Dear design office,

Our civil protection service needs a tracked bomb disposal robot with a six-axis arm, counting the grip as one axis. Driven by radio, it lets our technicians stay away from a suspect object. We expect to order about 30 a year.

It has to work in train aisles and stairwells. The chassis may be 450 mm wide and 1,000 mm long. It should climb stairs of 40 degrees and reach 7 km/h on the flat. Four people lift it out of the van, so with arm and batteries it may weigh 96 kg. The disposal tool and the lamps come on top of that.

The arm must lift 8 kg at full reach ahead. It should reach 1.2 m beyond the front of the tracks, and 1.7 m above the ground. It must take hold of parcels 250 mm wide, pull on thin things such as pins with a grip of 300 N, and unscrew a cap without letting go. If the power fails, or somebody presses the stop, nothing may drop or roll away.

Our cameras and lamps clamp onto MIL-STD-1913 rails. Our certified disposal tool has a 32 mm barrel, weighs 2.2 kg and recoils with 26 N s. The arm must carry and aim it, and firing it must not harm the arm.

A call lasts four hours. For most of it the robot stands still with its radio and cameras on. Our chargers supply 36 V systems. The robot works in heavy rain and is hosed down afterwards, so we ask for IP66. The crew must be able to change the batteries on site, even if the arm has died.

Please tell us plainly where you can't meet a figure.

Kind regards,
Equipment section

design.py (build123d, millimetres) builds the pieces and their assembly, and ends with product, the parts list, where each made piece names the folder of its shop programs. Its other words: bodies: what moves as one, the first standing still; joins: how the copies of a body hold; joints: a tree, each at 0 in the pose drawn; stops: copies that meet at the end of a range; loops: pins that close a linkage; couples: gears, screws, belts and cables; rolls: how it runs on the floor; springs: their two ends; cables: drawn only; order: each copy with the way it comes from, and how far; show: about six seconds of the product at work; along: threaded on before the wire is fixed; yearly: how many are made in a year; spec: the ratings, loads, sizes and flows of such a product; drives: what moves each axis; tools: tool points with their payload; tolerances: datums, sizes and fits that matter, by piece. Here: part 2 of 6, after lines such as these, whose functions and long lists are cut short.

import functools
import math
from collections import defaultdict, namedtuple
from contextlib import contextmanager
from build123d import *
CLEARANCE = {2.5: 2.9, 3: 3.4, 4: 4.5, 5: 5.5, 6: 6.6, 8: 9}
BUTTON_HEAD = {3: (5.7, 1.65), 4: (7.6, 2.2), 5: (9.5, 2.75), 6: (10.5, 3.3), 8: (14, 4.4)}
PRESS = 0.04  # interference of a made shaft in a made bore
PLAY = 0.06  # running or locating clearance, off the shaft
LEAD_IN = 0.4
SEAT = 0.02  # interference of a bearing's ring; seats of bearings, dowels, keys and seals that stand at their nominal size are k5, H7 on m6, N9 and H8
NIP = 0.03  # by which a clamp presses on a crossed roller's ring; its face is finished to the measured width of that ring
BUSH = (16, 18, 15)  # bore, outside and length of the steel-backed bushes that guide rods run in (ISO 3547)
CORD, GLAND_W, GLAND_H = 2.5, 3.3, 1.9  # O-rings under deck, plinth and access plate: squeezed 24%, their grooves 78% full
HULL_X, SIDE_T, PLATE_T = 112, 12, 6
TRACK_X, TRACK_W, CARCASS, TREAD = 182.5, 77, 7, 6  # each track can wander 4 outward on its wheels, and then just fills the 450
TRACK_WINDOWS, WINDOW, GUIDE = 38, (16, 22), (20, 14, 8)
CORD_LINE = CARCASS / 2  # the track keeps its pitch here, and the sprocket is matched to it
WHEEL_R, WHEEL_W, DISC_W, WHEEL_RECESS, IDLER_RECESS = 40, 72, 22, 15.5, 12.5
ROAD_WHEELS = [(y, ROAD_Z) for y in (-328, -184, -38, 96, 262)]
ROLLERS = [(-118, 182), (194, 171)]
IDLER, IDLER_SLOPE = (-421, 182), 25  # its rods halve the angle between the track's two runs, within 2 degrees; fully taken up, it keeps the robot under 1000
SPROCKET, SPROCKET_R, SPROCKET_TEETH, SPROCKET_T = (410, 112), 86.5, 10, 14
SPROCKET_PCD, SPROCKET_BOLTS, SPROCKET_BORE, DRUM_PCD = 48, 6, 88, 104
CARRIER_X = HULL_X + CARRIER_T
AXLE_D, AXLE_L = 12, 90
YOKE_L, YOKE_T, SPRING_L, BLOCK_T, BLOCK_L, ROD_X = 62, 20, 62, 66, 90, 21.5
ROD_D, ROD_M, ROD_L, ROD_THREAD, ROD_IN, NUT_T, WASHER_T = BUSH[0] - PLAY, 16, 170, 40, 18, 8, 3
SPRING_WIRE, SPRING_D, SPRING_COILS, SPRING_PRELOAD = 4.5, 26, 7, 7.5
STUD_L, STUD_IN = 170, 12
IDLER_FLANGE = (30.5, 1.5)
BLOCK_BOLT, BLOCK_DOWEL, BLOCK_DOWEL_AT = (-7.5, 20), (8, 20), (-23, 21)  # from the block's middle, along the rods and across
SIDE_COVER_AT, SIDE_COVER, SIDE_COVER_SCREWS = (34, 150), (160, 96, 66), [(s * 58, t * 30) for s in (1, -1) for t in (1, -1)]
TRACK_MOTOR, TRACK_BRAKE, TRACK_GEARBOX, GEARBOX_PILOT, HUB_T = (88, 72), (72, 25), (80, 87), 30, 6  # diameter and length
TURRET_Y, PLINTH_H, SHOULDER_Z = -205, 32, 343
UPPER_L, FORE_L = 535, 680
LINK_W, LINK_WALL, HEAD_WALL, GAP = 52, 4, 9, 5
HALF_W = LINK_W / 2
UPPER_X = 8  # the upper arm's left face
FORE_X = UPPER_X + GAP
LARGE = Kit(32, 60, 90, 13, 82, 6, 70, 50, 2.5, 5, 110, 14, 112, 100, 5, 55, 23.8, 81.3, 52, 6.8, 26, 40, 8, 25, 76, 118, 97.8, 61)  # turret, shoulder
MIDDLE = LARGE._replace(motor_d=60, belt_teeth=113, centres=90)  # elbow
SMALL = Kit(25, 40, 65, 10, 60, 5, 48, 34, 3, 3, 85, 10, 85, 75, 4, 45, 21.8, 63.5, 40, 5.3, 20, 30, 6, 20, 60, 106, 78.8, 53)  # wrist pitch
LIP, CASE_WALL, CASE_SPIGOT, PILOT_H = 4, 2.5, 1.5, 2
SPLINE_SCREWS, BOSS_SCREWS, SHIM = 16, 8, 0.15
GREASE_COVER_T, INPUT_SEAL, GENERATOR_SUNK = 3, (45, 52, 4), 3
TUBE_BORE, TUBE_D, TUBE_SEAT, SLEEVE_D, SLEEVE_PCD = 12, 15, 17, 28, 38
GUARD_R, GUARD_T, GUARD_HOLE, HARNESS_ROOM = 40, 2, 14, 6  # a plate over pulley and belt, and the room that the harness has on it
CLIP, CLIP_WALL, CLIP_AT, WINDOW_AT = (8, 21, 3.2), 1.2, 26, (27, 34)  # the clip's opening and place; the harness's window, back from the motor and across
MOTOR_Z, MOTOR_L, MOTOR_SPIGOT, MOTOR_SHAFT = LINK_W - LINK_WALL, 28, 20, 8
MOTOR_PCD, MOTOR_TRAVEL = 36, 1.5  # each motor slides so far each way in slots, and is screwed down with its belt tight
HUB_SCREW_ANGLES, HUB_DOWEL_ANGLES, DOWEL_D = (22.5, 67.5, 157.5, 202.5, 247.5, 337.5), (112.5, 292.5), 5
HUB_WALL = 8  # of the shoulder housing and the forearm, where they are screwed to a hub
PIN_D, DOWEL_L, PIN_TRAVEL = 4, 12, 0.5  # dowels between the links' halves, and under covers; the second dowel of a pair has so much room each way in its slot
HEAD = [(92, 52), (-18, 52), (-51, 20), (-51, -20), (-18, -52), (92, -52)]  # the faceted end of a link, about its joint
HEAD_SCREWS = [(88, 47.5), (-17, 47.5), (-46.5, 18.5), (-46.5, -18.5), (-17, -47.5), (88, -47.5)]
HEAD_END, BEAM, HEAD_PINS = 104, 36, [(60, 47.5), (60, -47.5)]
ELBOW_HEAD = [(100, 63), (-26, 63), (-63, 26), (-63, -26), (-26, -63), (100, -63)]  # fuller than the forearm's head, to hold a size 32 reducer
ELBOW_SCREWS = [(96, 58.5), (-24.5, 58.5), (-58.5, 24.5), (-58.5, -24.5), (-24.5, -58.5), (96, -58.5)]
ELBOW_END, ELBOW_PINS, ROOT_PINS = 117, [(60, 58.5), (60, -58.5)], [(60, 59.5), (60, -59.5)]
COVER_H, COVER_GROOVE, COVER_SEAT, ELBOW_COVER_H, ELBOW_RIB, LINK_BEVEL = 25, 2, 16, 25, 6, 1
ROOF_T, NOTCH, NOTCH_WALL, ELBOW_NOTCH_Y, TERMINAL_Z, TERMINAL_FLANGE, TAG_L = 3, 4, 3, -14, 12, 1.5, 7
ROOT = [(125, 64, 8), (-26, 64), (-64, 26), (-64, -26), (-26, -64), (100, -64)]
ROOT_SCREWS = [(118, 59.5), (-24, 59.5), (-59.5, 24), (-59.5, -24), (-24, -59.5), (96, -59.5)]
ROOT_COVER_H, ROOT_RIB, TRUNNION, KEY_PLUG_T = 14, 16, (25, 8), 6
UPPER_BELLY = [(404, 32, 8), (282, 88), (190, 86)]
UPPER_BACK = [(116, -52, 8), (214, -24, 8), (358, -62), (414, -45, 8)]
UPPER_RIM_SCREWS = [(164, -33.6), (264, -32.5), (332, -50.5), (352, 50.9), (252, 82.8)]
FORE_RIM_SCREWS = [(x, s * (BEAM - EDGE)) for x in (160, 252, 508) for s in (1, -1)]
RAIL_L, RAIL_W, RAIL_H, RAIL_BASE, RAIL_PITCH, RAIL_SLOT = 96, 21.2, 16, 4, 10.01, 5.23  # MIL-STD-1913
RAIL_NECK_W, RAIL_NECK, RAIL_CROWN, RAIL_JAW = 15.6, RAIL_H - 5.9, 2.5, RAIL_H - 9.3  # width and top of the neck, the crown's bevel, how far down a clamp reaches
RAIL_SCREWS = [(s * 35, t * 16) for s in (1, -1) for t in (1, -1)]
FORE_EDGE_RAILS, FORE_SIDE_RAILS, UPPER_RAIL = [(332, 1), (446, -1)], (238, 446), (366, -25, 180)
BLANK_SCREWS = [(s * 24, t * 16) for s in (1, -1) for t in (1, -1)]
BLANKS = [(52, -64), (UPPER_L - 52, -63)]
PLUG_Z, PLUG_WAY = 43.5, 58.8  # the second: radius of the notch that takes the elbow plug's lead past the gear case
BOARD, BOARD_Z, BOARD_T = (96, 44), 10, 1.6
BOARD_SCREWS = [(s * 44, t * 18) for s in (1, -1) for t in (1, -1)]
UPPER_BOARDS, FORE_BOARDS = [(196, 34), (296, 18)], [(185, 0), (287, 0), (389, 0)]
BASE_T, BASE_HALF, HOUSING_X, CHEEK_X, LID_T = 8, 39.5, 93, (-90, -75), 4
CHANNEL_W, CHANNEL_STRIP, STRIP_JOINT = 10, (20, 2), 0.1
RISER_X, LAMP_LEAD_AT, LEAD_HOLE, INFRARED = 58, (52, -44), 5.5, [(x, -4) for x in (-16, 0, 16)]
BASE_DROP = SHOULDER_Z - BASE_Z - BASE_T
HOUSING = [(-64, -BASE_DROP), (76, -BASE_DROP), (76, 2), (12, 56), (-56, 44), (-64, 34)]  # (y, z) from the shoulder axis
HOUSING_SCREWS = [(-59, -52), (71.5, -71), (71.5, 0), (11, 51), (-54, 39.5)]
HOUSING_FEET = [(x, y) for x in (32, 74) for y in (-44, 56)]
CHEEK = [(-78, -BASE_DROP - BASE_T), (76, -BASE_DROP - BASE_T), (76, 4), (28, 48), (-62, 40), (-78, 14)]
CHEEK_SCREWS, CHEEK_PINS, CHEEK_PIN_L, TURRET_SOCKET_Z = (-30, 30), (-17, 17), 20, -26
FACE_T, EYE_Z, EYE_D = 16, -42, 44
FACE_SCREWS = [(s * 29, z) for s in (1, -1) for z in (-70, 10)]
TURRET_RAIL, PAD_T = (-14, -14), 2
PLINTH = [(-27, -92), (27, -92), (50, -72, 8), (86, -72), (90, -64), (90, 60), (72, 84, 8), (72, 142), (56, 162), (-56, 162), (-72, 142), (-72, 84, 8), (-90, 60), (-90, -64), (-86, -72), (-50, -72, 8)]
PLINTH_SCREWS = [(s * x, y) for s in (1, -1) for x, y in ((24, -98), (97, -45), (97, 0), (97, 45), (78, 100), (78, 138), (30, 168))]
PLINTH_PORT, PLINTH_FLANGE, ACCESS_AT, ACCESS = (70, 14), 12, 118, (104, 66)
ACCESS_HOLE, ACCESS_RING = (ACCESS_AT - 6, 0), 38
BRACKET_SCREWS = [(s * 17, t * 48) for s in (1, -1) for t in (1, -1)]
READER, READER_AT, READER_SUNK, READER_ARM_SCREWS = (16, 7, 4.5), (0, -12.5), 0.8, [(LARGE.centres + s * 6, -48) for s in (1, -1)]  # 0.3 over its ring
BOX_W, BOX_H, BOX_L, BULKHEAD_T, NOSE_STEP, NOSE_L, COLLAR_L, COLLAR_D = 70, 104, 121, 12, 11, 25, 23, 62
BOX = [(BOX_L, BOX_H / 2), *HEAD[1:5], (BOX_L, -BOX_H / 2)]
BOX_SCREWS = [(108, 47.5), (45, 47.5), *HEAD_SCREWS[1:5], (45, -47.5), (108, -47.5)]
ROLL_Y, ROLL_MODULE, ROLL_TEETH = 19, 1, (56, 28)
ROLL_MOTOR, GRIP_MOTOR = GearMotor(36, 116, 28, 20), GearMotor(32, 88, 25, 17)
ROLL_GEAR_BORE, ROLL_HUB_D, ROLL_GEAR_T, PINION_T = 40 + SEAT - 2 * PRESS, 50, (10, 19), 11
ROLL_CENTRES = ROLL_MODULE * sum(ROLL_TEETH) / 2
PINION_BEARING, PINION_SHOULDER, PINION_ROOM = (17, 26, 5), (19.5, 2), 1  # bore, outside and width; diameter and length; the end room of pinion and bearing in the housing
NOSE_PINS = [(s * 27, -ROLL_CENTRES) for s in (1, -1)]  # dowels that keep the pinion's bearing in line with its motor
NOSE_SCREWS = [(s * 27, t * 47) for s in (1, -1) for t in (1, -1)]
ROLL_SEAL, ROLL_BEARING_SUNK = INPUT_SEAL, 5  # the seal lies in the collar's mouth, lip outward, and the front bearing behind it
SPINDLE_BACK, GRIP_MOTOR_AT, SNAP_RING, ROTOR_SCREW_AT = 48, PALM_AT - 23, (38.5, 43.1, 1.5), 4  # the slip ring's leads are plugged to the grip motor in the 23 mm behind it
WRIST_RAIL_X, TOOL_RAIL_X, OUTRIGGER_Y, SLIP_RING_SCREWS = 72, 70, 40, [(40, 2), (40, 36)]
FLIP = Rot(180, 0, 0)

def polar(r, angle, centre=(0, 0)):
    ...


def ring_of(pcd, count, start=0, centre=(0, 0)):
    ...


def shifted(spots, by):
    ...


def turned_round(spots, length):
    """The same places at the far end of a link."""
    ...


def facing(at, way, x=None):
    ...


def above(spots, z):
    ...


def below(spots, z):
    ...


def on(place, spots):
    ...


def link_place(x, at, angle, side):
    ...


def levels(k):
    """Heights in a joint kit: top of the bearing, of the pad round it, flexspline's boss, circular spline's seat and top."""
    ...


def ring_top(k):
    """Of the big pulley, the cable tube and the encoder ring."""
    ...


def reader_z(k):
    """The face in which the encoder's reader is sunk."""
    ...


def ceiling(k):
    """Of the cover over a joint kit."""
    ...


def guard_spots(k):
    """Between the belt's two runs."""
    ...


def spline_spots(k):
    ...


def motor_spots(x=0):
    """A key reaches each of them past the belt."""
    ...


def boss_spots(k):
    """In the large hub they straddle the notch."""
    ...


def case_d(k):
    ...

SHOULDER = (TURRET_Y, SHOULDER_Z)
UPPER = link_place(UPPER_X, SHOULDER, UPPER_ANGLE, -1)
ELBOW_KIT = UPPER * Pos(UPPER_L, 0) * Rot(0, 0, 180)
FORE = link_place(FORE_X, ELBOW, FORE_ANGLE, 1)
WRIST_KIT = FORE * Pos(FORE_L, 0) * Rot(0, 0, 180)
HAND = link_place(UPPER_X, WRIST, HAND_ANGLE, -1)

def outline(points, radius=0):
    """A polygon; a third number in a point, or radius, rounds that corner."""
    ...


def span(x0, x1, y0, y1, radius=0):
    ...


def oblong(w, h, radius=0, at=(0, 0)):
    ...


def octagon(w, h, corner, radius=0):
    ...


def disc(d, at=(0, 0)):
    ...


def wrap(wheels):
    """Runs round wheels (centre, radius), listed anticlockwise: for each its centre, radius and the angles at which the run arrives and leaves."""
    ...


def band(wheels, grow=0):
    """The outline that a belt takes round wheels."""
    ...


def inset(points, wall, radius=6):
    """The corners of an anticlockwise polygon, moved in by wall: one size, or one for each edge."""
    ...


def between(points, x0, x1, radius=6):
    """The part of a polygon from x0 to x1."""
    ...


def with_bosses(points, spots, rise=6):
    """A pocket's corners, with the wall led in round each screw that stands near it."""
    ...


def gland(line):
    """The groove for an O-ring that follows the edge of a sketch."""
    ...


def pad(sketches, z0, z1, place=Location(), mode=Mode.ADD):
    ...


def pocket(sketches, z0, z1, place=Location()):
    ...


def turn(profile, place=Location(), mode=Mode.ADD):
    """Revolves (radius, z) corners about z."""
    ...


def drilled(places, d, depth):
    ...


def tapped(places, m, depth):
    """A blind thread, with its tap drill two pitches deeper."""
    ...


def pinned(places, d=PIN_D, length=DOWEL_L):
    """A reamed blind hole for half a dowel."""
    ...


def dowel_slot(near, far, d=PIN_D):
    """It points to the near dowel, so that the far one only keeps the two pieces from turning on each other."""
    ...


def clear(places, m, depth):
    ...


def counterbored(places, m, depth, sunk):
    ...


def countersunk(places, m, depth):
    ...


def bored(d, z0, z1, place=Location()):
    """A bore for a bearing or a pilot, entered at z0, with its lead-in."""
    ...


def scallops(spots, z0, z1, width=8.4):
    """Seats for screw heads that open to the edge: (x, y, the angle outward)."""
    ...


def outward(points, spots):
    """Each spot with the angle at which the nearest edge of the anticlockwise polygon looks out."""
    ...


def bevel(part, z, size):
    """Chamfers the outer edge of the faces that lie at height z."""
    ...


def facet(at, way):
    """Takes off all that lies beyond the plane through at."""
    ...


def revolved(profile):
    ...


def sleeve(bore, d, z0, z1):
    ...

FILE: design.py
def make_side_cover():
    w, h, deep = SIDE_COVER
    with BuildPart() as cover:
        pad(octagon(w, h, 22), 0, deep)
        bevel(cover, deep, 3)
        badge = band([((-24, 0), 19), ((24, 0), 19)])
        pocket([oblong(4, 42, 1.99, (x, 0)) for x in (-68, -60, 60, 68)] + [oblong(4, 76, 1.99, (x, 0)) for x in (-48, 48)]
               + [span(x - 2, x + 2, *sorted((s * 23, s * 40)), 1.99) for x in range(-40, 41, 8) for s in (1, -1)], deep - 1.5, deep)
        pocket(badge, deep - 1, deep)
        pocket(outline(mirrored([(76, 23, 9), (51, 23, 7), (51, 44, 9), (-51, 44, 9), (-51, 23, 7), (-76, 23, 9)])), 0, deep - 5)
        counterbored(above(SIDE_COVER_SCREWS, deep), 5, deep, 6)
    return cover.part


def lightening(z, depth):
    drilled(above(ring_of(53, 5, 90), z), 13, depth)


def make_road_wheel():
    """A twin wheel; the track's guide lugs run between its discs."""
    half, web, bore = WHEEL_W / 2, WHEEL_W / 2 - WHEEL_RECESS, (28 - SEAT) / 2
    upper = [(18, half - DISC_W), (WHEEL_R, half - DISC_W), (WHEEL_R, half - 1), (WHEEL_R - 1, half), (WHEEL_R - 4.5, half), (WHEEL_R - 4.5, web), (bore + LEAD_IN, web), (bore, web - LEAD_IN), (bore, web - 8), (12, web - 8)]
    with BuildPart() as wheel:
        turn(upper + [(r, -z) for r, z in upper[::-1]])
        lightening(half, WHEEL_W)
    return wheel.part


def make_axle_spacer():
    length = TRACK_X - WHEEL_W / 2 + WHEEL_RECESS - CARRIER_X
    return revolved([(6.05, 0), (13, 0), (13, 5), (10, 8), (10, length - 3), (8.25, length - 1.25), (8.25, length), (6.05, length)])


def make_bearing_spacer():
    half = WHEEL_W / 2 - WHEEL_RECESS - 8
    return revolved(sleeve(AXLE_D + 0.1, 16.5, -half, half))


def make_idler_disc():
    web, bore = DISC_W - IDLER_RECESS, (AXLE_D - PRESS) / 2
    with BuildPart() as wheel:
        turn([(bore, -1), (8.25, -1), (8.25, 0), (WHEEL_R, 0), (WHEEL_R, DISC_W - 1), (WHEEL_R - 1, DISC_W), (WHEEL_R - 4.5, DISC_W), (WHEEL_R - 4.5, web), (bore, web)])
        lightening(DISC_W, DISC_W)
    return wheel.part


def make_idler_axle():
    half, r = WHEEL_W / 2 - IDLER_RECESS, AXLE_D / 2
    with BuildPart() as axle:
        turn([(0, -half), (r - LEAD_IN, -half), (r, LEAD_IN - half), (r, half - LEAD_IN), (r - LEAD_IN, half), (0, half)])
        tapped(above([(0, 0)], half) + below([(0, 0)], -half), 8, 14)
    return axle.part


def make_idler_yoke():
    """x back from the idler's axis, z across."""
    half, bore = WHEEL_W / 2 - DISC_W - 1 - IDLER_FLANGE[1], (28 - SEAT) / 2
    with BuildPart() as yoke:
        pad(outline([(-19, 19, 18.9), (-19, -19, 18.9), (14, -19, 18.9), (40, -13, 12), (YOKE_L, -13), (YOKE_L, 13), (40, 13, 12), (14, 19, 18.9)]), -half, half)
        pad(span(YOKE_L - YOKE_T, YOKE_L, -13, 13), -ROD_X - 13, ROD_X + 13)
        turn([(0, -half), (bore + LEAD_IN, -half), (bore, LEAD_IN - half), (bore, half - LEAD_IN), (bore + LEAD_IN, half), (0, half)], mode=Mode.SUBTRACT)
        drilled([facing((YOKE_L, 0, s * ROD_X), (1, 0, 0)) for s in (1, -1)], ROD_M, YOKE_T)
        tapped([facing((YOKE_L, 0, 0), (1, 0, 0))], 8, STUD_IN + 2)  # for the stud between the springs
    return yoke.part


def make_tension_block():
    """x outward from the carrier, z along the rods. Two dowels take the moment of a blow on the idler; its bushes stand 51 apart."""
    half, side = BLOCK_T / 2, facing((0, 0, 0), (1, 0, 0), (0, 1, 0))
    with BuildPart() as block:
        pad(outline([(-16, -half), (16, -half), (29, -18), (29, 3), (16, half), (-16, half), (-29, 3), (-29, -18)], 4), 0, BLOCK_L, side)
        drilled(above([(TRACK_X - CARRIER_X + s * ROD_X, 0) for s in (1, -1)], half), BUSH[1], BLOCK_T)
        clear(above([(TRACK_X - CARRIER_X, 0)], half), 8, BLOCK_T)
        clear(on(side, above([(s * BLOCK_BOLT[1], BLOCK_BOLT[0]) for s in (1, -1)], BLOCK_L)), 8, BLOCK_L)
        pinned(on(side, below([(0, along) for along in BLOCK_DOWEL_AT], 0)), *BLOCK_DOWEL)
    return block.part


def make_tension_rod():
    """z back from its end in the yoke. The nut on its thread sets the spring. The two rods bear 5 kN across the idler before they yield."""
    r = ROD_M / 2
    return revolved([(0, 0), (r - 1, 0), (r, 1), (r, ROD_THREAD), (ROD_D / 2, ROD_THREAD), (ROD_D / 2, ROD_L - 1), (ROD_D / 2 - 1, ROD_L), (0, ROD_L)])


def make_recoil_spring():
    """59 N a millimetre."""
    return revolved(sleeve(SPRING_D - 2 * SPRING_WIRE, SPRING_D, 0, SPRING_L))


def make_sprocket():
    root, tip, step = SPROCKET_R - GUIDE[2] - 1.5, SPROCKET_R + CARCASS - 1, 360 / SPROCKET_TEETH
    with BuildPart() as wheel:
        pad(outline([(*polar(r, step * k + a), corner) for k in range(SPROCKET_TEETH) for r, a, corner in ((root, -11.6, 5.5), (tip, -4.8, 2), (tip, 4.8, 2), (root, 11.6, 5.5))]), -SPROCKET_T / 2, SPROCKET_T / 2)
        pocket([disc(SPROCKET_BORE)] + [disc(20, s) for s in ring_of(DRUM_PCD + 16, 5, 36)], -SPROCKET_T, SPROCKET_T)
        drilled(above(ring_of(DRUM_PCD, 5), SPROCKET_T / 2), 6, SPROCKET_T)
    return wheel.part


def drum_rim():
    """Carries the track beside the teeth; z from the sprocket's face."""
    step, end = (GUIDE[0] - SPROCKET_T) / 2 + 2, (WHEEL_W - SPROCKET_T) / 2
    return [(77, 0), (77, step), (SPROCKET_R, step), (SPROCKET_R, end - 1), (SPROCKET_R - 1, end), (SPROCKET_R - 6, end), (SPROCKET_R - 6, step + 4), (71, step + 4), (71, 4)]


def make_sprocket_drum():
    with BuildPart() as drum:
        turn([(SPROCKET_BORE / 2, 0), *drum_rim(), (SPROCKET_BORE / 2, 4)])
        clear(above(ring_of(DRUM_PCD, 5), 4), 6, 4)
    return drum.part


def make_sprocket_hub():
    """The outer drum. It is dished over the gearbox, so that the track pulls in the plane of the output bearings."""
    seat, room, spigot, pilot = HULL_X + TRACK_GEARBOX[1] - TRACK_X - SPROCKET_T / 2, TRACK_GEARBOX[0] / 2 + 1, (SPROCKET_BORE - PLAY) / 2, GEARBOX_PILOT / 2
    with BuildPart() as hub:
        turn([(room, -3), (spigot - LEAD_IN, -3), (spigot, LEAD_IN - 3), (spigot, 0), *drum_rim(), (room + 3.5, 4), (room + 3.5, seat + HUB_T), (pilot, seat + HUB_T), (pilot, seat + LEAD_IN), (pilot + LEAD_IN, seat), (room, seat)])
        clear(above(ring_of(DRUM_PCD, 5), 4), 6, 4)
        clear(above(ring_of(SPROCKET_PCD, SPROCKET_BOLTS), seat + HUB_T), 6, HUB_T)
    return hub.part


def make_hub_cap():
    with BuildPart() as cap:
        turn([(45, 0), (62, 0), (62, 22), (59, 25), (20, 25), (20, 27), (0, 27), (0, 22), (45, 22)])
        pocket([outline([polar(r, 72 * k + a) for r, a in ((25, 9), (46, 6), (50, 36), (46, 66), (25, 63), (26, 36))], 3.2) for k in range(5)], 24, 25)  # five spokes stand between these
        counterbored(above(ring_of(DRUM_PCD, 5), 25), 6, 25, 6)
    return cap.part


def track_wheels():
    return [(SPROCKET, SPROCKET_R)] + [(c, WHEEL_R) for c in (ROLLERS[1], ROLLERS[0], IDLER, ROAD_WHEELS[0], ROAD_WHEELS[-1])]


def cord_wheels():
    return [(c, r + CORD_LINE) for c, r in track_wheels()]


def track_place(distance):
    """On the track's inner face, so far along its cords from the sprocket's rearmost point: x along the track, z outward."""
    runs = wrap(cord_wheels())
    distance -= math.radians((runs[0][2] + 180) % 360 - 180) * runs[0][1]
    for (c, r, start, end), (d, s, _, _) in zip(runs * 2, runs[1:] + runs * 2):
        a, b, arc = polar(r, end, c), polar(s, end, d), math.radians(end - start) * r
        if distance < arc + math.dist(a, b):
            angle = start + math.degrees(min(distance, arc) / r)
            return facing((*polar(max(distance - arc, 0), angle + 90, polar(r - CORD_LINE, angle, c)), 0), (*polar(1, angle), 0), (*polar(1, angle + 90), 0))
        distance -= arc + math.dist(a, b)


def make_track():
    """Endless moulded rubber on aramid cords; x along the hull, y up. Its lugs have square edges."""
    pitch, half, top = band(cord_wheels()).outer_wire().length / TRACK_WINDOWS, TRACK_W / 2, CARCASS + TREAD + 1
    lug = lambda points, z0, z1: Solid.extrude(Pos(0, 0, z0) * outline(points), (0, 0, z1 - z0))
    bar = lug([(-9, -half + 1), (6, -half + 1), (6, -22), (10, -14), (10, 14), (6, 22), (6, half - 1), (-9, half - 1), (-9, 22), (-5, 14), (-5, -14), (-9, -22)], CARCASS - 3, top)
    blocks = [lug([(-9, s * 12), (6, s * 12), (10, s * 24), (10, s * (half - 1)), (-5, s * (half - 1)), (-5, s * 24)], CARCASS - 3, top) for s in (1, -1)]
    guide = lug([(s * GUIDE[1] / 2, t * GUIDE[0] / 2) for s, t in ((1, 1), (-1, 1), (-1, -1), (1, -1))], -GUIDE[2], 1)
    window = lug([(s * WINDOW[1] / 2, t * WINDOW[0] / 2) for s, t in ((1, 1), (-1, 1), (-1, -1), (1, -1))], -4, top)
    with BuildPart() as track:
        pad(band(track_wheels(), CARCASS) - band(track_wheels()), -half, half)
        add([track_place(pitch * (k + 0.5)) * s for k in range(TRACK_WINDOWS) for s in (bar, guide)] + [track_place(pitch * k) * s for k in range(TRACK_WINDOWS) for s in blocks])
        add([track_place(pitch * k) * window for k in range(TRACK_WINDOWS)], mode=Mode.SUBTRACT)
        pad(band(track_wheels(), CARCASS + TREAD), -TRACK_W, TRACK_W, mode=Mode.INTERSECT)
    return track.part


# ------------------------------------------------------------------ joint kit
def hub_spots(k, angles, centre=(0, 0)):
    return [polar(k.hub_pcd / 2, a, centre) for a in angles]


def hub_slot_at(k, hub):
    return (hub * Pos(*hub_spots(k, HUB_DOWEL_ANGLES)[1])).position


def hub_dowel_seats(k, hub, thick):
    """A reamed hole and a slot in a wall of that thickness; hub lies on the hub's face, z into the hub."""
    near, far = hub_spots(k, HUB_DOWEL_ANGLES)
    drilled(on(hub, below([near], -thick)), DOWEL_D, thick)
    pocket(dowel_slot(near, far, DOWEL_D), -thick, 0, hub)


def make_hub(k):
    """The joint's output: carries the next link and the crossed roller's inner ring."""
    top, r, groove = levels(k)[0] - k.plug, k.hub_d / 2, k.hub_d / 2 - 1.35
    with BuildPart() as hub:
        turn([(11, -GAP - PILOT_H), (k.pilot / 2 - PLAY / 2 - LEAD_IN, -GAP - PILOT_H), (k.pilot / 2 - PLAY / 2, LEAD_IN - GAP - PILOT_H), (k.pilot / 2 - PLAY / 2, -GAP), (r, -GAP), (r, 0), (groove, 0), (groove, 2.7), (r, 2.7),
              (r, LIP - 0.4), (k.bore / 2 + 4, LIP - 0.4), (k.bore / 2 + 4, LIP), (k.bore / 2, LIP), (k.bore / 2, top - LEAD_IN), (k.bore / 2 - LEAD_IN, top), (TUBE_SEAT / 2 + LEAD_IN, top), (TUBE_SEAT / 2, top - LEAD_IN), (TUBE_SEAT / 2, 2), (11, 2)])
        if k.size == LARGE.size:  # the turret base's channel runs on through the pilot
            pocket(oblong(CHANNEL_W, k.hub_d), -GAP - PILOT_H, -GAP)
        drilled(below(hub_spots(k, HUB_SCREW_ANGLES), -GAP), k.hub_screw, GAP + LIP)
        drilled(below(hub_spots(k, HUB_DOWEL_ANGLES), -GAP), DOWEL_D, GAP + LIP)
        tapped(above(boss_spots(k), top), k.boss_screw, k.boss_l - k.boss_t - k.clamp - k.plug + 2)
    return hub.part


def make_clamp_plate(k):
    """Steel. Its plug centres it in the crossed roller's inner ring, its rim clamps that ring, and its spigot centres the flexspline. 484 N m of tilt bend the large one's rim to 330 MPa."""
    ring, _, boss, _, _ = levels(k)
    low, face, top, plug, spigot = ring - k.plug + SHIM, boss - SHIM, boss + 2.5, (k.bore - SEAT) / 2, (k.boss_bore - SEAT) / 2
    with BuildPart() as plate:
        turn([(10, low), (plug - LEAD_IN, low), (plug, low + LEAD_IN), (plug, ring - NIP), (k.bore / 2 + 4, ring - NIP), (k.bore / 2 + 4, face), (spigot, face), (spigot, top - LEAD_IN), (spigot - LEAD_IN, top),
              (TUBE_SEAT / 2 + 0.2, top), (TUBE_SEAT / 2 + 0.2, low + 2.2), (10, low + 2.2)])
        clear(above(boss_spots(k), face), k.boss_screw, face - low)
    return plate.part


def make_grease_cover(k):
    """Holds the seal that keeps the grease off belt and brake. The circular spline's screws are sunk in it, so that the belt runs 1.2 or more above all of them."""
    top, bore = levels(k)[4], (INPUT_SEAL[1] - SEAT) / 2
    high = top + GREASE_COVER_T
    with BuildPart() as cover:
        turn([(bore, high - INPUT_SEAL[2]), (bore + 2.5, high - INPUT_SEAL[2]), (bore + 2.5, top), (k.lid_d / 2, top), (k.lid_d / 2, high), (bore + LEAD_IN, high), (bore, high - LEAD_IN)])
        countersunk(above(spline_spots(k), high), k.screw, GREASE_COVER_T)
    return cover.part

def make_belt_guard(k):
    """Keeps the harness off pulley and belt. The encoder's reader looks through its window."""
    end = guard_spots(k)[0][0] + 4.5
    with BuildPart() as guard:
        pad(band([((0, 0), GUARD_R), ((end - 6, -14), 6), ((end - 6, 21), 6)]), 0, GUARD_T)
        pocket([disc(GUARD_HOLE), span(-9, 15, READER_AT[1] - 4.5, -5.5, 2)], 0, GUARD_T)
        clear(above(guard_spots(k), GUARD_T), 3, GUARD_T)
    return guard.part


def make_cable_bush():
    """Stands still in the guard and dips into the turning tube, so that no lead touches the tube's edge; its mouth is rounded for bends of 9 mm.
    Its shoulder lands on the tube before the guard can be pressed down on the pulley."""
    spout, neck, top = TUBE_BORE / 2 - 0.3, GUARD_HOLE / 2 - 0.1, GUARD_T + 0.8
    return revolved([(spout - 0.8, -6), (spout, -6), (spout, -0.7), (neck, -0.7), (neck, GUARD_T), (8.5, GUARD_T), (8.5, top), (spout - 0.8, top, 3)])


def make_gear_case(k):
    """Clamps the crossed roller's outer ring, and centres the circular spline on it."""
    ring, pad_top, _, seat, _ = levels(k)
    r, cup, lip = case_d(k) / 2, k.teeth_d / 2 + 1.25, k.od / 2 - 3
    spigot, face = (k.od - PLAY) / 2, ring - NIP
    mouth = [(lip, face), (spigot - LEAD_IN, face), (spigot, face + LEAD_IN), (spigot, pad_top), (r, pad_top), (r, seat + 4), (k.spline_d / 2 + LEAD_IN, seat + 4), (k.spline_d / 2, seat + 4 - LEAD_IN), (k.spline_d / 2, seat)]
    with BuildPart() as case:
        turn(mouth + ([(cup, seat), (cup, ring + 2.5), (lip, ring + 2.5)] if cup > lip else [(lip, seat)]))
        clear(above(spline_spots(k), seat), k.screw, seat)
    return case.part


def make_cable_tube(k):
    """Turns with the hub; carries the input's bearings and the encoder ring, and leads the harness through the joint."""
    ring, _, _, seat, _ = levels(k)
    r, hub, top = (TUBE_SEAT + PRESS) / 2, ring - k.plug, ring_top(k)
    return revolved([(TUBE_BORE / 2, 2.8), (TUBE_BORE / 2 + 0.8, 2), (r - LEAD_IN, 2), (r, 2 + LEAD_IN), (r, hub), (9.5, hub), (9.5, hub + 2), (8.5, hub + 2), (8.5, seat + 1), (TUBE_D / 2, seat + 1), (TUBE_D / 2, top - LEAD_IN), (TUBE_D / 2 - LEAD_IN, top), (TUBE_BORE / 2, top)])


def seal_land(k):
    """The input sleeve's flange, from and to."""
    return levels(k)[4] - GENERATOR_SUNK, k.pulley_z


def input_sleeve_blank(k, stock=0):
    under, over = seal_land(k)
    r, bore, low, high, flange = (SLEEVE_D - PLAY) / 2, (24 - SEAT / 2) / 2, levels(k)[3] + 1, over + 4, INPUT_SEAL[0] / 2
    return [(bore, low + LEAD_IN), (bore + LEAD_IN, low), (r - LEAD_IN, low), (r, low + LEAD_IN), (r, under), (flange + stock, under), (flange + stock, over - LEAD_IN - stock), (flange - LEAD_IN, over), (r, over), (r, high - LEAD_IN), (r - LEAD_IN, high),
            (bore + LEAD_IN, high), (bore, high - LEAD_IN), (bore, high - 5), (10.5, high - 5), (10.5, low + 5), (bore, low + 5)]


def make_input_sleeve(k):
    """Steel. Centres the wave generator and the pulley on two 6802 bearings; the grease seal runs on its flange, which is hardened and ground."""
    under, over = seal_land(k)
    with BuildPart() as piece:
        turn(input_sleeve_blank(k))
        clear(above(ring_of(SLEEVE_PCD, 4), over), 3, over - under)
    return piece.part


def bearing_seat(k, place=Location()):
    """The pad of a link that takes the crossed roller bearing and the gear case."""
    pad_top = levels(k)[1]
    bored(k.hub_d + 0.6, 0, LIP, place)
    bored(k.od, pad_top, LIP, place)
    tapped(on(place, above(spline_spots(k), pad_top)), k.screw, k.screw_l - (levels(k)[4] + GREASE_COVER_T - pad_top) + 1.3)


def slot(d, at):
    """For what slides with a motor."""
    return band([((at[0] + s * MOTOR_TRAVEL, at[1]), d / 2) for s in (-1, 1)])


def motor_seat(k, top, place=Location()):
    pocket([slot(MOTOR_SPIGOT + PLAY, (k.centres, 0))] + [slot(CLEARANCE[4], at) for at in motor_spots(k.centres)], MOTOR_Z, top, place)


def reader_seat(z):
    pocket(oblong(READER[0] + 0.1, READER[1] + 0.1, 3.1, READER_AT), z, z + READER_SUNK)


def reader_boss(k):
    """Under a cover's roof."""
    pad(oblong(READER[0] + 4, READER[1] + 3, 4.5, READER_AT), reader_z(k) - LINK_W, ceiling(k) - LINK_W)
    reader_seat(reader_z(k) - LINK_W)


# ------------------------------------------------------------------ turret
def plinth_corners(grow=0):
    """In the turret kit's x (rearward) and y."""
    points = [(y, x, *r) for x, y, *r in PLINTH][::-1]
    return [(x, y, 6 if len(p) > 2 else 4) for p, (x, y, _) in zip(points, inset(points, -grow))] if grow else points


def plinth_seal_line():
    return outline(plinth_corners(-1 - GLAND_W / 2))


def access_screws():
    return [(ACCESS_AT + s * (ACCESS[1] / 2 - 11), t * (ACCESS[0] / 2 - 8)) for s in (1, -1) for t in (1, -1)]


def plinth_ports():
    return [facing((PLINTH[3][1], s * PLINTH_PORT[0], PLINTH_PORT[1]), (-1, 0, 0)) for s in (1, -1)]


def make_plinth():
    """z down from its top face."""
    k = LARGE
    with BuildPart() as plinth:
        pad(outline(plinth_corners()), 0, PLINTH_H - 3)
        bevel(plinth, 0, 5)
        pad(outline(plinth_corners(PLINTH_FLANGE)), PLINTH_H - 3, PLINTH_H)
        pocket([disc(case_d(k) + 8), oblong(62, 30, 6, (70, 0))] + [span(-64, 52, *sorted((s * 40, s * 82)), 8) for s in (1, -1)], levels(k)[1], PLINTH_H)
        pocket([slot(k.motor_d + 3, (k.centres, 0)), oblong(30, 14, 6, (k.centres + 36, 0))], 4, PLINTH_H)
        pocket(disc(ACCESS_RING - 4, ACCESS_HOLE), 0, 4)
        pocket(gland(disc(ACCESS_RING + CORD, ACCESS_HOLE)), 0, GLAND_H)
        pocket(gland(plinth_seal_line()), PLINTH_H - GLAND_H, PLINTH_H)
        bearing_seat(k)
        tapped(above(shifted(BRACKET_SCREWS, (k.centres, 0)), PLINTH_H), 5, 12)
        clear(above([(y, x) for x, y in PLINTH_SCREWS], PLINTH_H), 4, 3)
        tapped(below(access_screws(), 0), 4, 8)
        pocket([span(-66, -42, *sorted((s * 46, s * 82)), 8) for s in (1, -1)], 7, PLINTH_H)  # behind the payload sockets
        drilled(plinth_ports(), 12, 10)
    return plinth.part


def make_access_plate():
    with BuildPart() as plate:
        pad(octagon(ACCESS[1], ACCESS[0], 10), 0, 4)
        pocket([oblong(30, 4, 1.99, (0, y)) for y in range(-36, 37, 9)], 3, 4)
        countersunk(above(shifted(access_screws(), (-ACCESS_AT, 0)), 4), 4, 4)
    return plate.part


def make_motor_bracket():
    """Hangs the turret's motor under the plinth."""
    k = LARGE
    with BuildPart() as bracket:
        pad(oblong(50, 112, 6, (k.centres, 0)), PLINTH_H, LINK_W)
        pocket(oblong(60, k.motor_d + 4, 0, (k.centres, 0)), PLINTH_H, MOTOR_Z)
        motor_seat(k, LINK_W)
        tapped(above(READER_ARM_SCREWS, LINK_W), 4, 10)
        counterbored(above(shifted(BRACKET_SCREWS, (k.centres, 0)), LINK_W), 5, LINK_W - PLINTH_H, 5)
    return bracket.part


def make_reader_arm():
    """Holds the turret encoder's reader."""
    x, y = LARGE.centres, READER_ARM_SCREWS[0][1]
    top = reader_z(LARGE)
    with BuildPart() as arm:
        pad(outline([(x + 12, y - 7), (x + 12, y + 7), (x - 12, y + 7), (12, -7), (-12, -7), (-12, -20), (x - 12, y - 7)]), top, top + 4)
        reader_seat(top)
        pad(oblong(24, 14, 0, (x, y)), LINK_W, top)
        clear(above(READER_ARM_SCREWS, top + 4), 4, top + 4 - LINK_W)
    return arm.part


def make_turret_base():
    """x and y as the robot's, from the turret's axis; the harness leaves the hub in a channel underneath."""
    k, hub = LARGE, facing((0, 0, BASE_T), (0, 0, -1), (0, 1, 0))
    with BuildPart() as base:
        pad(outline([(CHEEK_X[1], -BASE_HALF), (FORE_X, -BASE_HALF, 5.5), (FORE_X, HOUSING[0][0]), (HOUSING_X, HOUSING[0][0]), (HOUSING_X, HOUSING[1][0]), (FORE_X, HOUSING[1][0]), (FORE_X, BASE_HALF, 5.5), (CHEEK_X[1], BASE_HALF)]), 0, BASE_T)
        pocket(disc(k.pilot), 0, PILOT_H + 0.5)
        pocket(span(CHEEK_X[1], RISER_X, -CHANNEL_W / 2, CHANNEL_W / 2), 0, BASE_T - 1.5)
        pocket(band([((RISER_X - 10, 0), 6), ((RISER_X + 3, 0), 6)]), 0, BASE_T)
        hub_dowel_seats(k, hub * Pos(0, 0, BASE_T), BASE_T)
        countersunk(on(hub, below(hub_spots(k, HUB_SCREW_ANGLES), 0)), k.hub_screw, BASE_T)
        countersunk(below(HOUSING_FEET, 0), 6, BASE_T)
        tapped([facing((CHEEK_X[1], y, BASE_T / 2), (-1, 0, 0)) for y in CHEEK_SCREWS], 4, 12)
        pinned([facing((CHEEK_X[1], y, BASE_T / 2), (-1, 0, 0)) for y in CHEEK_PINS])
    return base.part


def make_channel_strip():
    """Shuts the harness's channel from below. Sealing compound fills its joint with the hub's rim, and the cheek's bead runs across its outer end."""
    with BuildPart() as strip:
        pad(span(0, -CHEEK_X[1], -CHANNEL_STRIP[0] / 2, CHANNEL_STRIP[0] / 2) - disc(LARGE.hub_d + 2 * STRIP_JOINT), 0, CHANNEL_STRIP[1])
    return strip.part


def shoulder_hub():
    """The shoulder's hub as the housing sees it."""
    return link_place(FORE_X, SHOULDER, 0, 1).inverse() * UPPER * Pos(0, 0, -GAP) * FLIP


def turret_socket():
    return facing((HOUSING[1][0], TURRET_SOCKET_Z, (HOUSING_X - FORE_X) / 2), (1, 0, 0))


def make_shoulder_housing():
    """x rearward and y up from the shoulder's axis, z outward from the upper arm."""
    k, deep, floor = LARGE, HOUSING_X - FORE_X - LID_T, HOUSING[0][1]
    with BuildPart() as housing:
        pad(outline(HOUSING), 0, deep)
        pocket(outline([(-54, floor + 16), (66, floor + 16), (66, -4), (10, 45), (-54, 33)], 9), HUB_WALL, deep)
        pocket(disc(k.pilot), 0, HUB_WALL)
        hub_dowel_seats(k, shoulder_hub() * FLIP, HUB_WALL)
        clear(on(shoulder_hub() * FLIP, below(hub_spots(k, HUB_SCREW_ANGLES), -HUB_WALL)), k.hub_screw, HUB_WALL)
        tapped(above(HOUSING_SCREWS, deep), 4, 11)
        tapped([facing((y, floor, x - FORE_X), (0, -1, 0)) for x, y in HOUSING_FEET], 6, 10)
        drilled([turret_socket()], 16, 10)
        drilled([facing((0, floor, RISER_X - FORE_X), (0, -1, 0))], 22, 16)
        drilled([facing((HOUSING[0][0], EYE_Z, (HOUSING_X - FORE_X) / 2), (-1, 0, 0))], 14, 10)
        drilled([facing((HOUSING[0][0], z, (HOUSING_X - FORE_X) / 2 + x), (-1, 0, 0)) for x, z in INFRARED], LEAD_HOLE, 10)
        drilled([facing((HOUSING[0][0], z, (HOUSING_X - FORE_X) / 2 + x), (-1, 0, 0)) for x, z in FACE_SCREWS if z > 0], 4, 10)
        tapped([facing((HOUSING[0][0], z, (HOUSING_X - FORE_X) / 2 + x), (-1, 0, 0)) for x, z in FACE_SCREWS if z < 0], 4, 10)
    return housing.part


def make_housing_lid():
    with BuildPart() as lid:
        pad(outline(HOUSING), 0, LID_T)
        countersunk(above(HOUSING_SCREWS, LID_T), 4, LID_T)
        drilled(above(shifted(RAIL_SCREWS, TURRET_RAIL), LID_T), 4, LID_T)
        drilled(above([LAMP_LEAD_AT], LID_T), LEAD_HOLE, LID_T)
    return lid.part


def make_camera_face():
    """x across, y up from the shoulder's axis, z forward."""
    half, low, top = (HOUSING_X - FORE_X) / 2, HOUSING[0][1], HOUSING[-1][1]
    with BuildPart() as face:
        pad(span(-half, half, low, top), 0, FACE_T)
        facet((0, top, 0), (0, FACE_T, 20))
        for s in (1, -1):
            facet((s * half, 0, FACE_T - 5), (s, 0, 1))
        pocket(disc(EYE_D, (0, EYE_Z)), 0, FACE_T)
        drilled(above(INFRARED, FACE_T), 8.2, FACE_T)
        scallops([(x, z, math.copysign(90, z)) for x, z in FACE_SCREWS], FACE_T - 4, FACE_T)
        clear(above(FACE_SCREWS, FACE_T - 4), 4, FACE_T - 4)
        tapped(above(ring_of(EYE_D + 10, 6, 0, (0, EYE_Z)), FACE_T), 2.5, 7)
    return face.part


def make_bezel():
    with BuildPart() as bezel:
        turn([(EYE_D / 2 - 3, 0), (EYE_D / 2 + 9, 0), (EYE_D / 2 + 9, 3), (EYE_D / 2 + 8, 4), (EYE_D / 2 + 1, 4)])
        clear(above(ring_of(EYE_D + 10, 6), 4), 2.5, 4)
    return bezel.part


def make_rest_pad():
    """The stowed forearm lies on four of these, laid as two chevrons."""
    with BuildPart() as piece:
        pad(outline([(-13, -18), (13, -6), (13, 18), (-13, 6)], 3), 0, PAD_T)
    return piece.part


def make_base_cover():
    """Keeps grit out of the hub's screws, under the upper arm's root."""
    with BuildPart() as cover:
        pad(span(CHEEK_X[1] + 9, UPPER_X, -36, 36, 6), 0, PAD_T)
    return cover.part


def make_cheek():
    """x forward and y up from the shoulder's axis, z outward."""
    t = CHEEK_X[1] - CHEEK_X[0]
    with BuildPart() as cheek:
        pad(outline([(-y, z) for y, z in CHEEK]), 0, t)
        chamfer(cheek.faces().sort_by(Axis.Z)[-1].edges().sort_by(Axis.Y)[1:], 3)
        bored(37 - SEAT, 0, 7)
        drilled(above([(y, -BASE_DROP - BASE_T / 2) for y in CHEEK_PINS], t), PIN_D, t)  # right through: they guide drill and reamer into the turret's base
        pocket(disc(33), 7, 9)
        drilled(above([(0, -BASE_DROP - BASE_T / 2)], t), LEAD_HOLE, t)  # for the spotlight's lead
        pocket([span(-62, 64, -68, -42, 8), span(-66, -34, -20, 4, 8)], 0, t - 5)
        clear(above([(y, -BASE_DROP - BASE_T / 2) for y in CHEEK_SCREWS], t), 4, t)
        tapped(above(shifted(RAIL_SCREWS, (-TURRET_RAIL[0], TURRET_RAIL[1])), t), 4, 7.5)
    return cheek.part


# ------------------------------------------------------------------ links: two milled halves, z from the inner face
def upper_corners():
    return ROOT + UPPER_BACK + turned_round(ELBOW_HEAD, UPPER_L) + UPPER_BELLY


def upper_pins():
    """The first and third also join the halves."""
    return ROOT_PINS + turned_round(ELBOW_PINS, UPPER_L)


def fore_pins():
    return HEAD_PINS + turned_round(HEAD_PINS, FORE_L)


def fore_corners():
    return HEAD + [(HEAD_END + 4, -BEAM, 8), (FORE_L - HEAD_END - 4, -BEAM, 8)] + turned_round(HEAD, FORE_L) + [(FORE_L - HEAD_END - 4, BEAM, 8), (HEAD_END + 4, BEAM, 8)]


def far_end(length):
    return Pos(length, 0) * Rot(0, 0, 180)


def edge_place(x, y):
    """On a link's narrow face, x along the link."""
    return facing((x, y, HALF_W), (0, math.copysign(1, y), 0), (1, 0, 0))


def upper_rail():
    return Pos(*UPPER_RAIL[:2], LINK_W) * Rot(0, 0, UPPER_RAIL[2])


def link_half(half, corners, covered, rim, pins, outer, steps=(), rail_screws=()):
    """The shell common to all halves. covered: screws that also hold a cover; rim: the others; pins: the covers' dowels; steps: (from, to, height) of the floor."""
    near = lambda p: any(math.dist(p[:2], s) < 9 for s in covered)
    walls = [HEAD_WALL if near(p) or near(q) else LINK_WALL for p, q in zip(corners, corners[1:] + corners[:1])]
    room = with_bosses(inset(corners, walls), rim + [(s.position.X, s.position.Y) for s in rail_screws])
    z0, z1 = (HALF_W, LINK_W) if outer else (0, HALF_W)
    pad(outline(corners), z0, z1)
    bevel(half, z1 if outer else z0, LINK_BEVEL)
    drilled([s for s in rail_screws if z0 < s.position.Z < z1], 4, LINK_WALL + 6)
    if outer:
        pocket(outline(room), HALF_W, LINK_W - LINK_WALL)
        scallops(outward(corners, rim), LINK_W - 4, LINK_W)
        clear(above(covered + rim, LINK_W), 4, HALF_W)
        pinned(above(pins, LINK_W) + below(pins[:1], HALF_W))
        pocket(dowel_slot(*pins[::2]), HALF_W, HALF_W + DOWEL_L / 2 + 1)
    else:
        for x0, x1, z in steps:
            pocket(outline(between(room, x0, x1)), z, HALF_W)
        tapped(above(covered + rim, HALF_W), 4, 11.5)
        pinned(above(pins[::2], HALF_W))


def board_bosses(places):
    spots = [s for at in places for s in shifted(BOARD_SCREWS, at)]
    pad([disc(7, s) for s in spots], LINK_WALL, BOARD_Z)
    tapped(above(spots, BOARD_Z), 3, 6)


def kit_pad(k, place):
    pocket(disc(case_d(k) + 1), levels(k)[1], HALF_W, place)
    bearing_seat(k, place)


def kit_window(k, place):
    pocket(disc(case_d(k) + 1), HALF_W, LINK_W - LINK_WALL, place)
    pocket([disc(k.lid_d + 2), band([((k.centres - WINDOW_AT[0] + s * 13, WINDOW_AT[1]), 7) for s in (-1, 1)])], LINK_W - LINK_WALL, LINK_W, place)
    drilled(on(place, above(guard_spots(k), LINK_W)), 3, LINK_WALL)
    motor_seat(k, LINK_W, place)


def upper_edge_screws():
    return [edge_place(*at) * spot for at in BLANKS for spot in above(BLANK_SCREWS, 0)]


def fore_edge_screws():
    return [edge_place(x, s * BEAM) * spot for x, s in FORE_EDGE_RAILS for spot in above(RAIL_SCREWS, 0)]


def facet_place(head, length):
    """On the slanted face at a link's far end."""
    (x0, y0), (x1, y1) = head[1:3]
    return facing((length - (x0 + x1) / 2, -(y0 + y1) / 2, PLUG_Z), (y0 - y1, x1 - x0, 0))


def plug_way():
    return band([(polar(r, 135), 3.2) for r in (PLUG_WAY - 8, PLUG_WAY - 1.4)])


def wrist_plug():
    return facing((FORE_L, HEAD[-1][1], PLUG_Z), (0, -1, 0))


def make_upper_inner():
    with BuildPart() as half:
        link_half(half, upper_corners(), ROOT_SCREWS + turned_round(ELBOW_SCREWS, UPPER_L), UPPER_RIM_SCREWS, upper_pins(), False, [(-70, UPPER_L + 70, levels(LARGE)[1]), (57, UPPER_L - 57, LINK_WALL)])
        tapped([s for s in upper_edge_screws() if s.position.Z < HALF_W], 4, 6.2)
        kit_pad(LARGE, Location())
        kit_pad(MIDDLE, far_end(UPPER_L))
        board_bosses(UPPER_BOARDS)
    return half.part


def make_upper_outer():
    with BuildPart() as half:
        link_half(half, upper_corners(), ROOT_SCREWS + turned_round(ELBOW_SCREWS, UPPER_L), UPPER_RIM_SCREWS, upper_pins(), True)
        tapped([s for s in upper_edge_screws() if s.position.Z > HALF_W], 4, 6.2)
        kit_window(LARGE, Location())
        kit_window(MIDDLE, far_end(UPPER_L))
        pocket(plug_way(), PLUG_Z - 4, LINK_W, far_end(UPPER_L))
        drilled(on(upper_rail(), above(RAIL_SCREWS, 0)), 4, LINK_WALL)
        drilled([facet_place(ELBOW_HEAD, UPPER_L)], 12, HEAD_WALL + 1)
    return half.part


def elbow_hub():
    """The elbow's hub as the forearm sees it."""
    return FORE.inverse() * ELBOW_KIT * Pos(0, 0, -GAP)


def hub_bolting(k, hub, thick):
    """Pilot, dowels and screw holes in a wall of that thickness; hub lies on the hub's face, z into the hub."""
    pocket(disc(k.pilot), -thick, 0, hub)
    hub_dowel_seats(k, hub, thick)
    clear(on(hub, below(hub_spots(k, HUB_SCREW_ANGLES), -thick)), k.hub_screw, thick)


def make_fore_inner():
    with BuildPart() as half:
        link_half(half, fore_corners(), HEAD_SCREWS + turned_round(HEAD_SCREWS, FORE_L), FORE_RIM_SCREWS, fore_pins(), False,
                  [(-70, FORE_L + 70, levels(SMALL)[1]), (-70, FORE_L - 46, HUB_WALL), (44, FORE_L - 46, LINK_WALL)], fore_edge_screws())
        hub_bolting(MIDDLE, elbow_hub(), HUB_WALL)
        kit_pad(SMALL, far_end(FORE_L))
        board_bosses(FORE_BOARDS)
    return half.part


def make_fore_outer():
    with BuildPart() as half:
        link_half(half, fore_corners(), HEAD_SCREWS + turned_round(HEAD_SCREWS, FORE_L), FORE_RIM_SCREWS, fore_pins(), True, rail_screws=fore_edge_screws())
        pocket(band([((0, 0), 40.5), ((60, 0), 24)]), LINK_W - LINK_WALL, LINK_W)
        kit_window(SMALL, far_end(FORE_L))
        drilled(above([s for x in FORE_SIDE_RAILS for s in shifted(RAIL_SCREWS, (x, 0))], LINK_W), 4, LINK_WALL)
        drilled([wrist_plug(), facet_place(HEAD, FORE_L)], 12, HEAD_WALL + 1)
    return half.part


def lamp_spots():
    return [(x, 0) for x in (-36, -20, -4)]


def terminal_places(end, middle=0):
    """x toward the roof."""
    return [facing((end - NOTCH, middle + s * 9, TERMINAL_Z), (1, 0, 0), (0, 0, 1)) for s in (1, -1)]


def notched_end(end, half, middle=0):
    return [(end, -half), (end, middle - 22), (end - NOTCH, middle - 19, 4), (end - NOTCH, middle + 19, 4), (end, middle + 22), (end, half)]


def cover_dowel_seats(near, far):
    pinned(below([near], 0))
    pocket(dowel_slot(near, far), 0, DOWEL_L / 2 + 1)


def cover_fittings(k, edge, terminals, spots, pins):
    """The seats and holes that both kinds of joint cover have."""
    roof = ceiling(k) - LINK_W
    pocket([slot(BUTTON_HEAD[4][0] + 1, at) for at in motor_spots(k.centres)], 0, 3)
    reader_boss(k)
    scallops(outward(edge, spots), COVER_SEAT, roof + 6)
    clear(above(spots, COVER_SEAT), 4, COVER_SEAT)
    cover_dowel_seats(*pins)
    drilled(above(lamp_spots(), roof + ROOF_T), 6, ROOF_T)
    drilled(terminals, 7, NOTCH_WALL)


def make_joint_cover():
    """Over the wrist pitch's belt, and over the forearm's root; z from the link's face. The lamps stand in the middle one of its three grooves."""
    cranked = [(HEAD_END + 6, 14), (-21, 14, 5.5), (-46, 39), (-38, 47), (-16, 25), (HEAD_END + 6, 25)]
    edge, wall, room = HEAD + notched_end(HEAD_END, 42), HEAD_END - NOTCH - NOTCH_WALL, GUARD_R + 3
    with BuildPart() as cover:
        pad(outline(edge), 0, COVER_H)
        bevel(cover, COVER_H, 1.5)
        pocket([span(-52, HEAD_END, -7, 7)] + [outline([(x, s * y, *r) for x, y, *r in cranked]) for s in (1, -1)], COVER_H - COVER_GROOVE, COVER_H)
        pocket(outline(mirrored([(-room, -room, room), (78, -room), (wall, -24)]), 5.5), 0, ceiling(SMALL) - LINK_W)
        cover_fittings(SMALL, edge, terminal_places(HEAD_END), HEAD_SCREWS, HEAD_PINS)
    return cover.part


def make_elbow_cover():
    """Over the elbow's belt; z from the link's face."""
    edge, top, wall = ELBOW_HEAD + notched_end(ELBOW_END, 44, ELBOW_NOTCH_Y), ELBOW_COVER_H + ELBOW_RIB, ELBOW_END - NOTCH - NOTCH_WALL
    with BuildPart() as cover:
        pad(outline(edge), 0, ELBOW_COVER_H)
        pad(outline([(-63, -20), (-56, -27), (-34, -27), (-20, -42), (74, -42), (86, -30), (86, 30), (74, 42), (-20, 42), (-34, 27), (-56, 27), (-63, 20)]), ELBOW_COVER_H, top)
        pocket([disc(MIDDLE.lid_d + 2), plug_way(), outline([(0, -54), (86, -54), (wall, -34), (wall, 34), (86, 54), (0, 54)], 5.5)], 0, ELBOW_COVER_H - 2)
        pocket(outline([(-44, -22), (-30, -22), (-17, -39), (72, -39), (82, -28), (82, 28), (72, 39), (-17, 39), (-30, 22), (-44, 22)], 5.5), 0, top - ROOF_T)
        cover_fittings(MIDDLE, edge, terminal_places(ELBOW_END, ELBOW_NOTCH_Y), ELBOW_SCREWS, ELBOW_PINS)
    return cover.part


def make_root_cover():
    """Over the shoulder's belt; its trunnion runs in the cheek. With the plug out, a 4 mm key or a cordless driver turns the motor through its brake's
    1.3 N m, 16 turns for 9 degrees, and so lifts a dead arm off the battery lid."""
    top, r = ROOT_COVER_H + ROOT_RIB, TRUNNION[0] / 2
    hood = [(-45, 19), (-45, -19), (-19, -45), (16, -45), (113, -29), (120, -20), (120, 46), (-18, 46)]
    with BuildPart() as cover:
        pad(outline(ROOT + [hood[5]]), 0, ROOT_COVER_H)
        pad(outline(hood), 0, top)
        bevel(cover, top, 2)
        turn([(0, top), (r + 2, top), (r + 2, top + 1), (r, top + 1), (r, top + TRUNNION[1] - LEAD_IN), (r - LEAD_IN, top + TRUNNION[1]), (0, top + TRUNNION[1])])
        pocket(disc(LARGE.lid_d + 2), 0, ROOT_COVER_H - 2)
        pocket(outline(inset(hood, 4, 5.5)), 0, ceiling(LARGE) - LINK_W)
        reader_boss(LARGE)
        pad(disc(20, (LARGE.centres, 0)), top - KEY_PLUG_T, top)
        drilled(above([(LARGE.centres, 0)], top), 12, KEY_PLUG_T)
        scallops(outward(ROOT, ROOT_SCREWS), ROOT_COVER_H - 4, ROOT_COVER_H)
        clear(above(ROOT_SCREWS, ROOT_COVER_H), 4, ROOT_COVER_H)
        cover_dowel_seats(*ROOT_PINS)
    return cover.part


def make_blanking_plate():
    """Covers a spare rail station."""
    with BuildPart() as plate:
        pad(oblong(62, 46, 6), 0, 3)
        countersunk(above(BLANK_SCREWS, 3), 4, 3)
    return plate.part


def rail_flank(play=0):
    """Half the section of MIL-STD-1913, from the foot of the neck up."""
    half, neck = RAIL_W / 2, RAIL_NECK_W / 2
    return [(neck + play, 0), (neck + play, RAIL_NECK + play), (half, RAIL_NECK + half - neck), (half, RAIL_H - RAIL_CROWN), (half - RAIL_CROWN, RAIL_H)]


def make_rail():
    """MIL-STD-1913 accessory rail."""
    half, end = RAIL_W / 2, RAIL_L / 2
    x = RAIL_SCREWS[0][0]
    ear = [(end, half, 0), (x + 8, half, 3), (x + 5, 21.5, 4), (x - 5, 21.5, 4), (x - 12, half, 4)]
    with BuildPart() as rail:
        pad(outline([(s * x, t * y, r) for s, t in ((1, 1), (-1, 1), (-1, -1), (1, -1)) for x, y, r in ear[:: s * t]]), 0, RAIL_BASE)
        pad(outline(rail_flank() + [(-y, z) for y, z in rail_flank()[::-1]]), -end, end, facing((0, 0, 0), (1, 0, 0), (0, 1, 0)))
        for s in (1, -1):
            facet((s * end, 0, RAIL_H - RAIL_CROWN), (s, 0, 1))
        pocket([oblong(RAIL_SLOT, 30, 0, (RAIL_PITCH * k, 0)) for k in range(-4, 5)], RAIL_H - 3, RAIL_H)
        clear(above(RAIL_SCREWS, RAIL_BASE), 4, RAIL_BASE)
    return rail.part


# ------------------------------------------------------------------ wrist
def wrist_hub():
    return HAND.inverse() * WRIST_KIT * Pos(0, 0, -GAP)


def wrist_rail():
    return facing((WRIST_RAIL_X, BOX_H / 2, BOX_W / 2), (0, 1, 0), (1, 0, 0))

def make_wrist_box():
    """Open to the front and to the lid."""
    deep = BOX_W - LID_T
    with BuildPart() as box:
        pad(outline(BOX), 0, deep)
        bevel(box, 0, LINK_BEVEL)
        pocket(outline([(BOX_L + 20, 42), (-13, 42, 9), (-42, 14, 9), (-42, -14, 9), (-13, -42, 9), (BOX_L + 20, -42)]), 6, deep)
        hub_bolting(SMALL, wrist_hub(), 6)
        tapped(above(BOX_SCREWS, deep), 4, 9)
        tapped([facing((BOX_L, y, BOX_W / 2 + x), (1, 0, 0)) for x, y in NOSE_SCREWS if x < 0], 4, 10)
        tapped([facing((BOX_L, y, BOX_W / 2 + x - 6), (1, 0, 0)) for x, y in NOSE_SCREWS if x > 0], 4, 8)
        drilled(above(SLIP_RING_SCREWS, 6), 3, 6)
        drilled(on(wrist_rail(), above(RAIL_SCREWS, 0)), 4, 10)
    return box.part


def make_wrist_lid():
    with BuildPart() as lid:
        pad(outline(BOX), 0, LID_T)
        scallops(outward(BOX, BOX_SCREWS), 2, LID_T)
        clear(above(BOX_SCREWS, 2), 4, 2)
        drilled(above(shifted(RAIL_SCREWS, (TOOL_RAIL_X, 0)), LID_T), 4, LID_T)
    return lid.part


def nose_screws(row):
    """The upper (1) or lower (-1) pair, in the roll frame: x toward the forearm, y up from the roll axis."""
    return [(-x + (6 if x > 0 else 0), y - ROLL_Y) for x, y in NOSE_SCREWS if y * row > 0]


def box_section():
    return oblong(BOX_W, BOX_H, 1.5, (0, -ROLL_Y))


def make_bulkhead():
    """Carries the roll motor and the spindle's rear bearing."""
    motor = (0, -ROLL_CENTRES)
    with BuildPart() as plate:
        pad(box_section(), 0, BULKHEAD_T)
        bored(52 - SEAT, 0, 7)
        pocket([disc(48.5), disc(ROLL_MOTOR.spigot, motor)], 0, BULKHEAD_T)
        clear(above(nose_screws(1) + nose_screws(-1), BULKHEAD_T), 4, BULKHEAD_T)
        counterbored(above(ring_of(ROLL_MOTOR.pcd, 4, 45, motor), BULKHEAD_T), 3, BULKHEAD_T, 3.5)
        pinned(above(NOSE_PINS, BULKHEAD_T))
    return plate.part


def make_roll_housing():
    """Above its step it narrows round the pinion, whose bearing floats endwise in the end wall."""
    top, half = NOSE_L + COLLAR_L, [(10, -66), (22, -52), (22, -34, 6.5), (BOX_W / 2, -18), (BOX_W / 2, BOX_H / 2 - ROLL_Y, 1.5)]
    wall = PINION_T + 2 * PINION_ROOM
    with BuildPart() as housing:
        pad(box_section(), 0, NOSE_STEP)
        pad(outline(half + [(-x, *rest) for x, *rest in half[::-1]]), NOSE_STEP, NOSE_L)
        pad(disc(COLLAR_D), NOSE_L, top)
        pocket([disc(61), disc(36, (0, -ROLL_CENTRES))], 0, wall)
        pocket(disc(ROLL_HUB_D + 3), 0, NOSE_L - 3)
        bored(PINION_BEARING[1], wall, wall + PINION_SHOULDER[1] + PINION_BEARING[2], Pos(0, -ROLL_CENTRES))
        cover_dowel_seats(*NOSE_PINS)
        pocket(disc(48.5), 0, top)
        bored(52 - SEAT, top, top - ROLL_BEARING_SUNK - 7)
        counterbored(above(nose_screws(1), NOSE_L), 4, NOSE_L, 4)
        clear(above(nose_screws(-1), NOSE_STEP), 4, NOSE_STEP)
    return housing.part


def rotor_screws(r=19.5):
    """Across the spindle's tail, into the slip ring's rotor."""
    return [facing((s * r, 0, ROTOR_SCREW_AT), (s, 0, 0)) for s in (1, -1)]
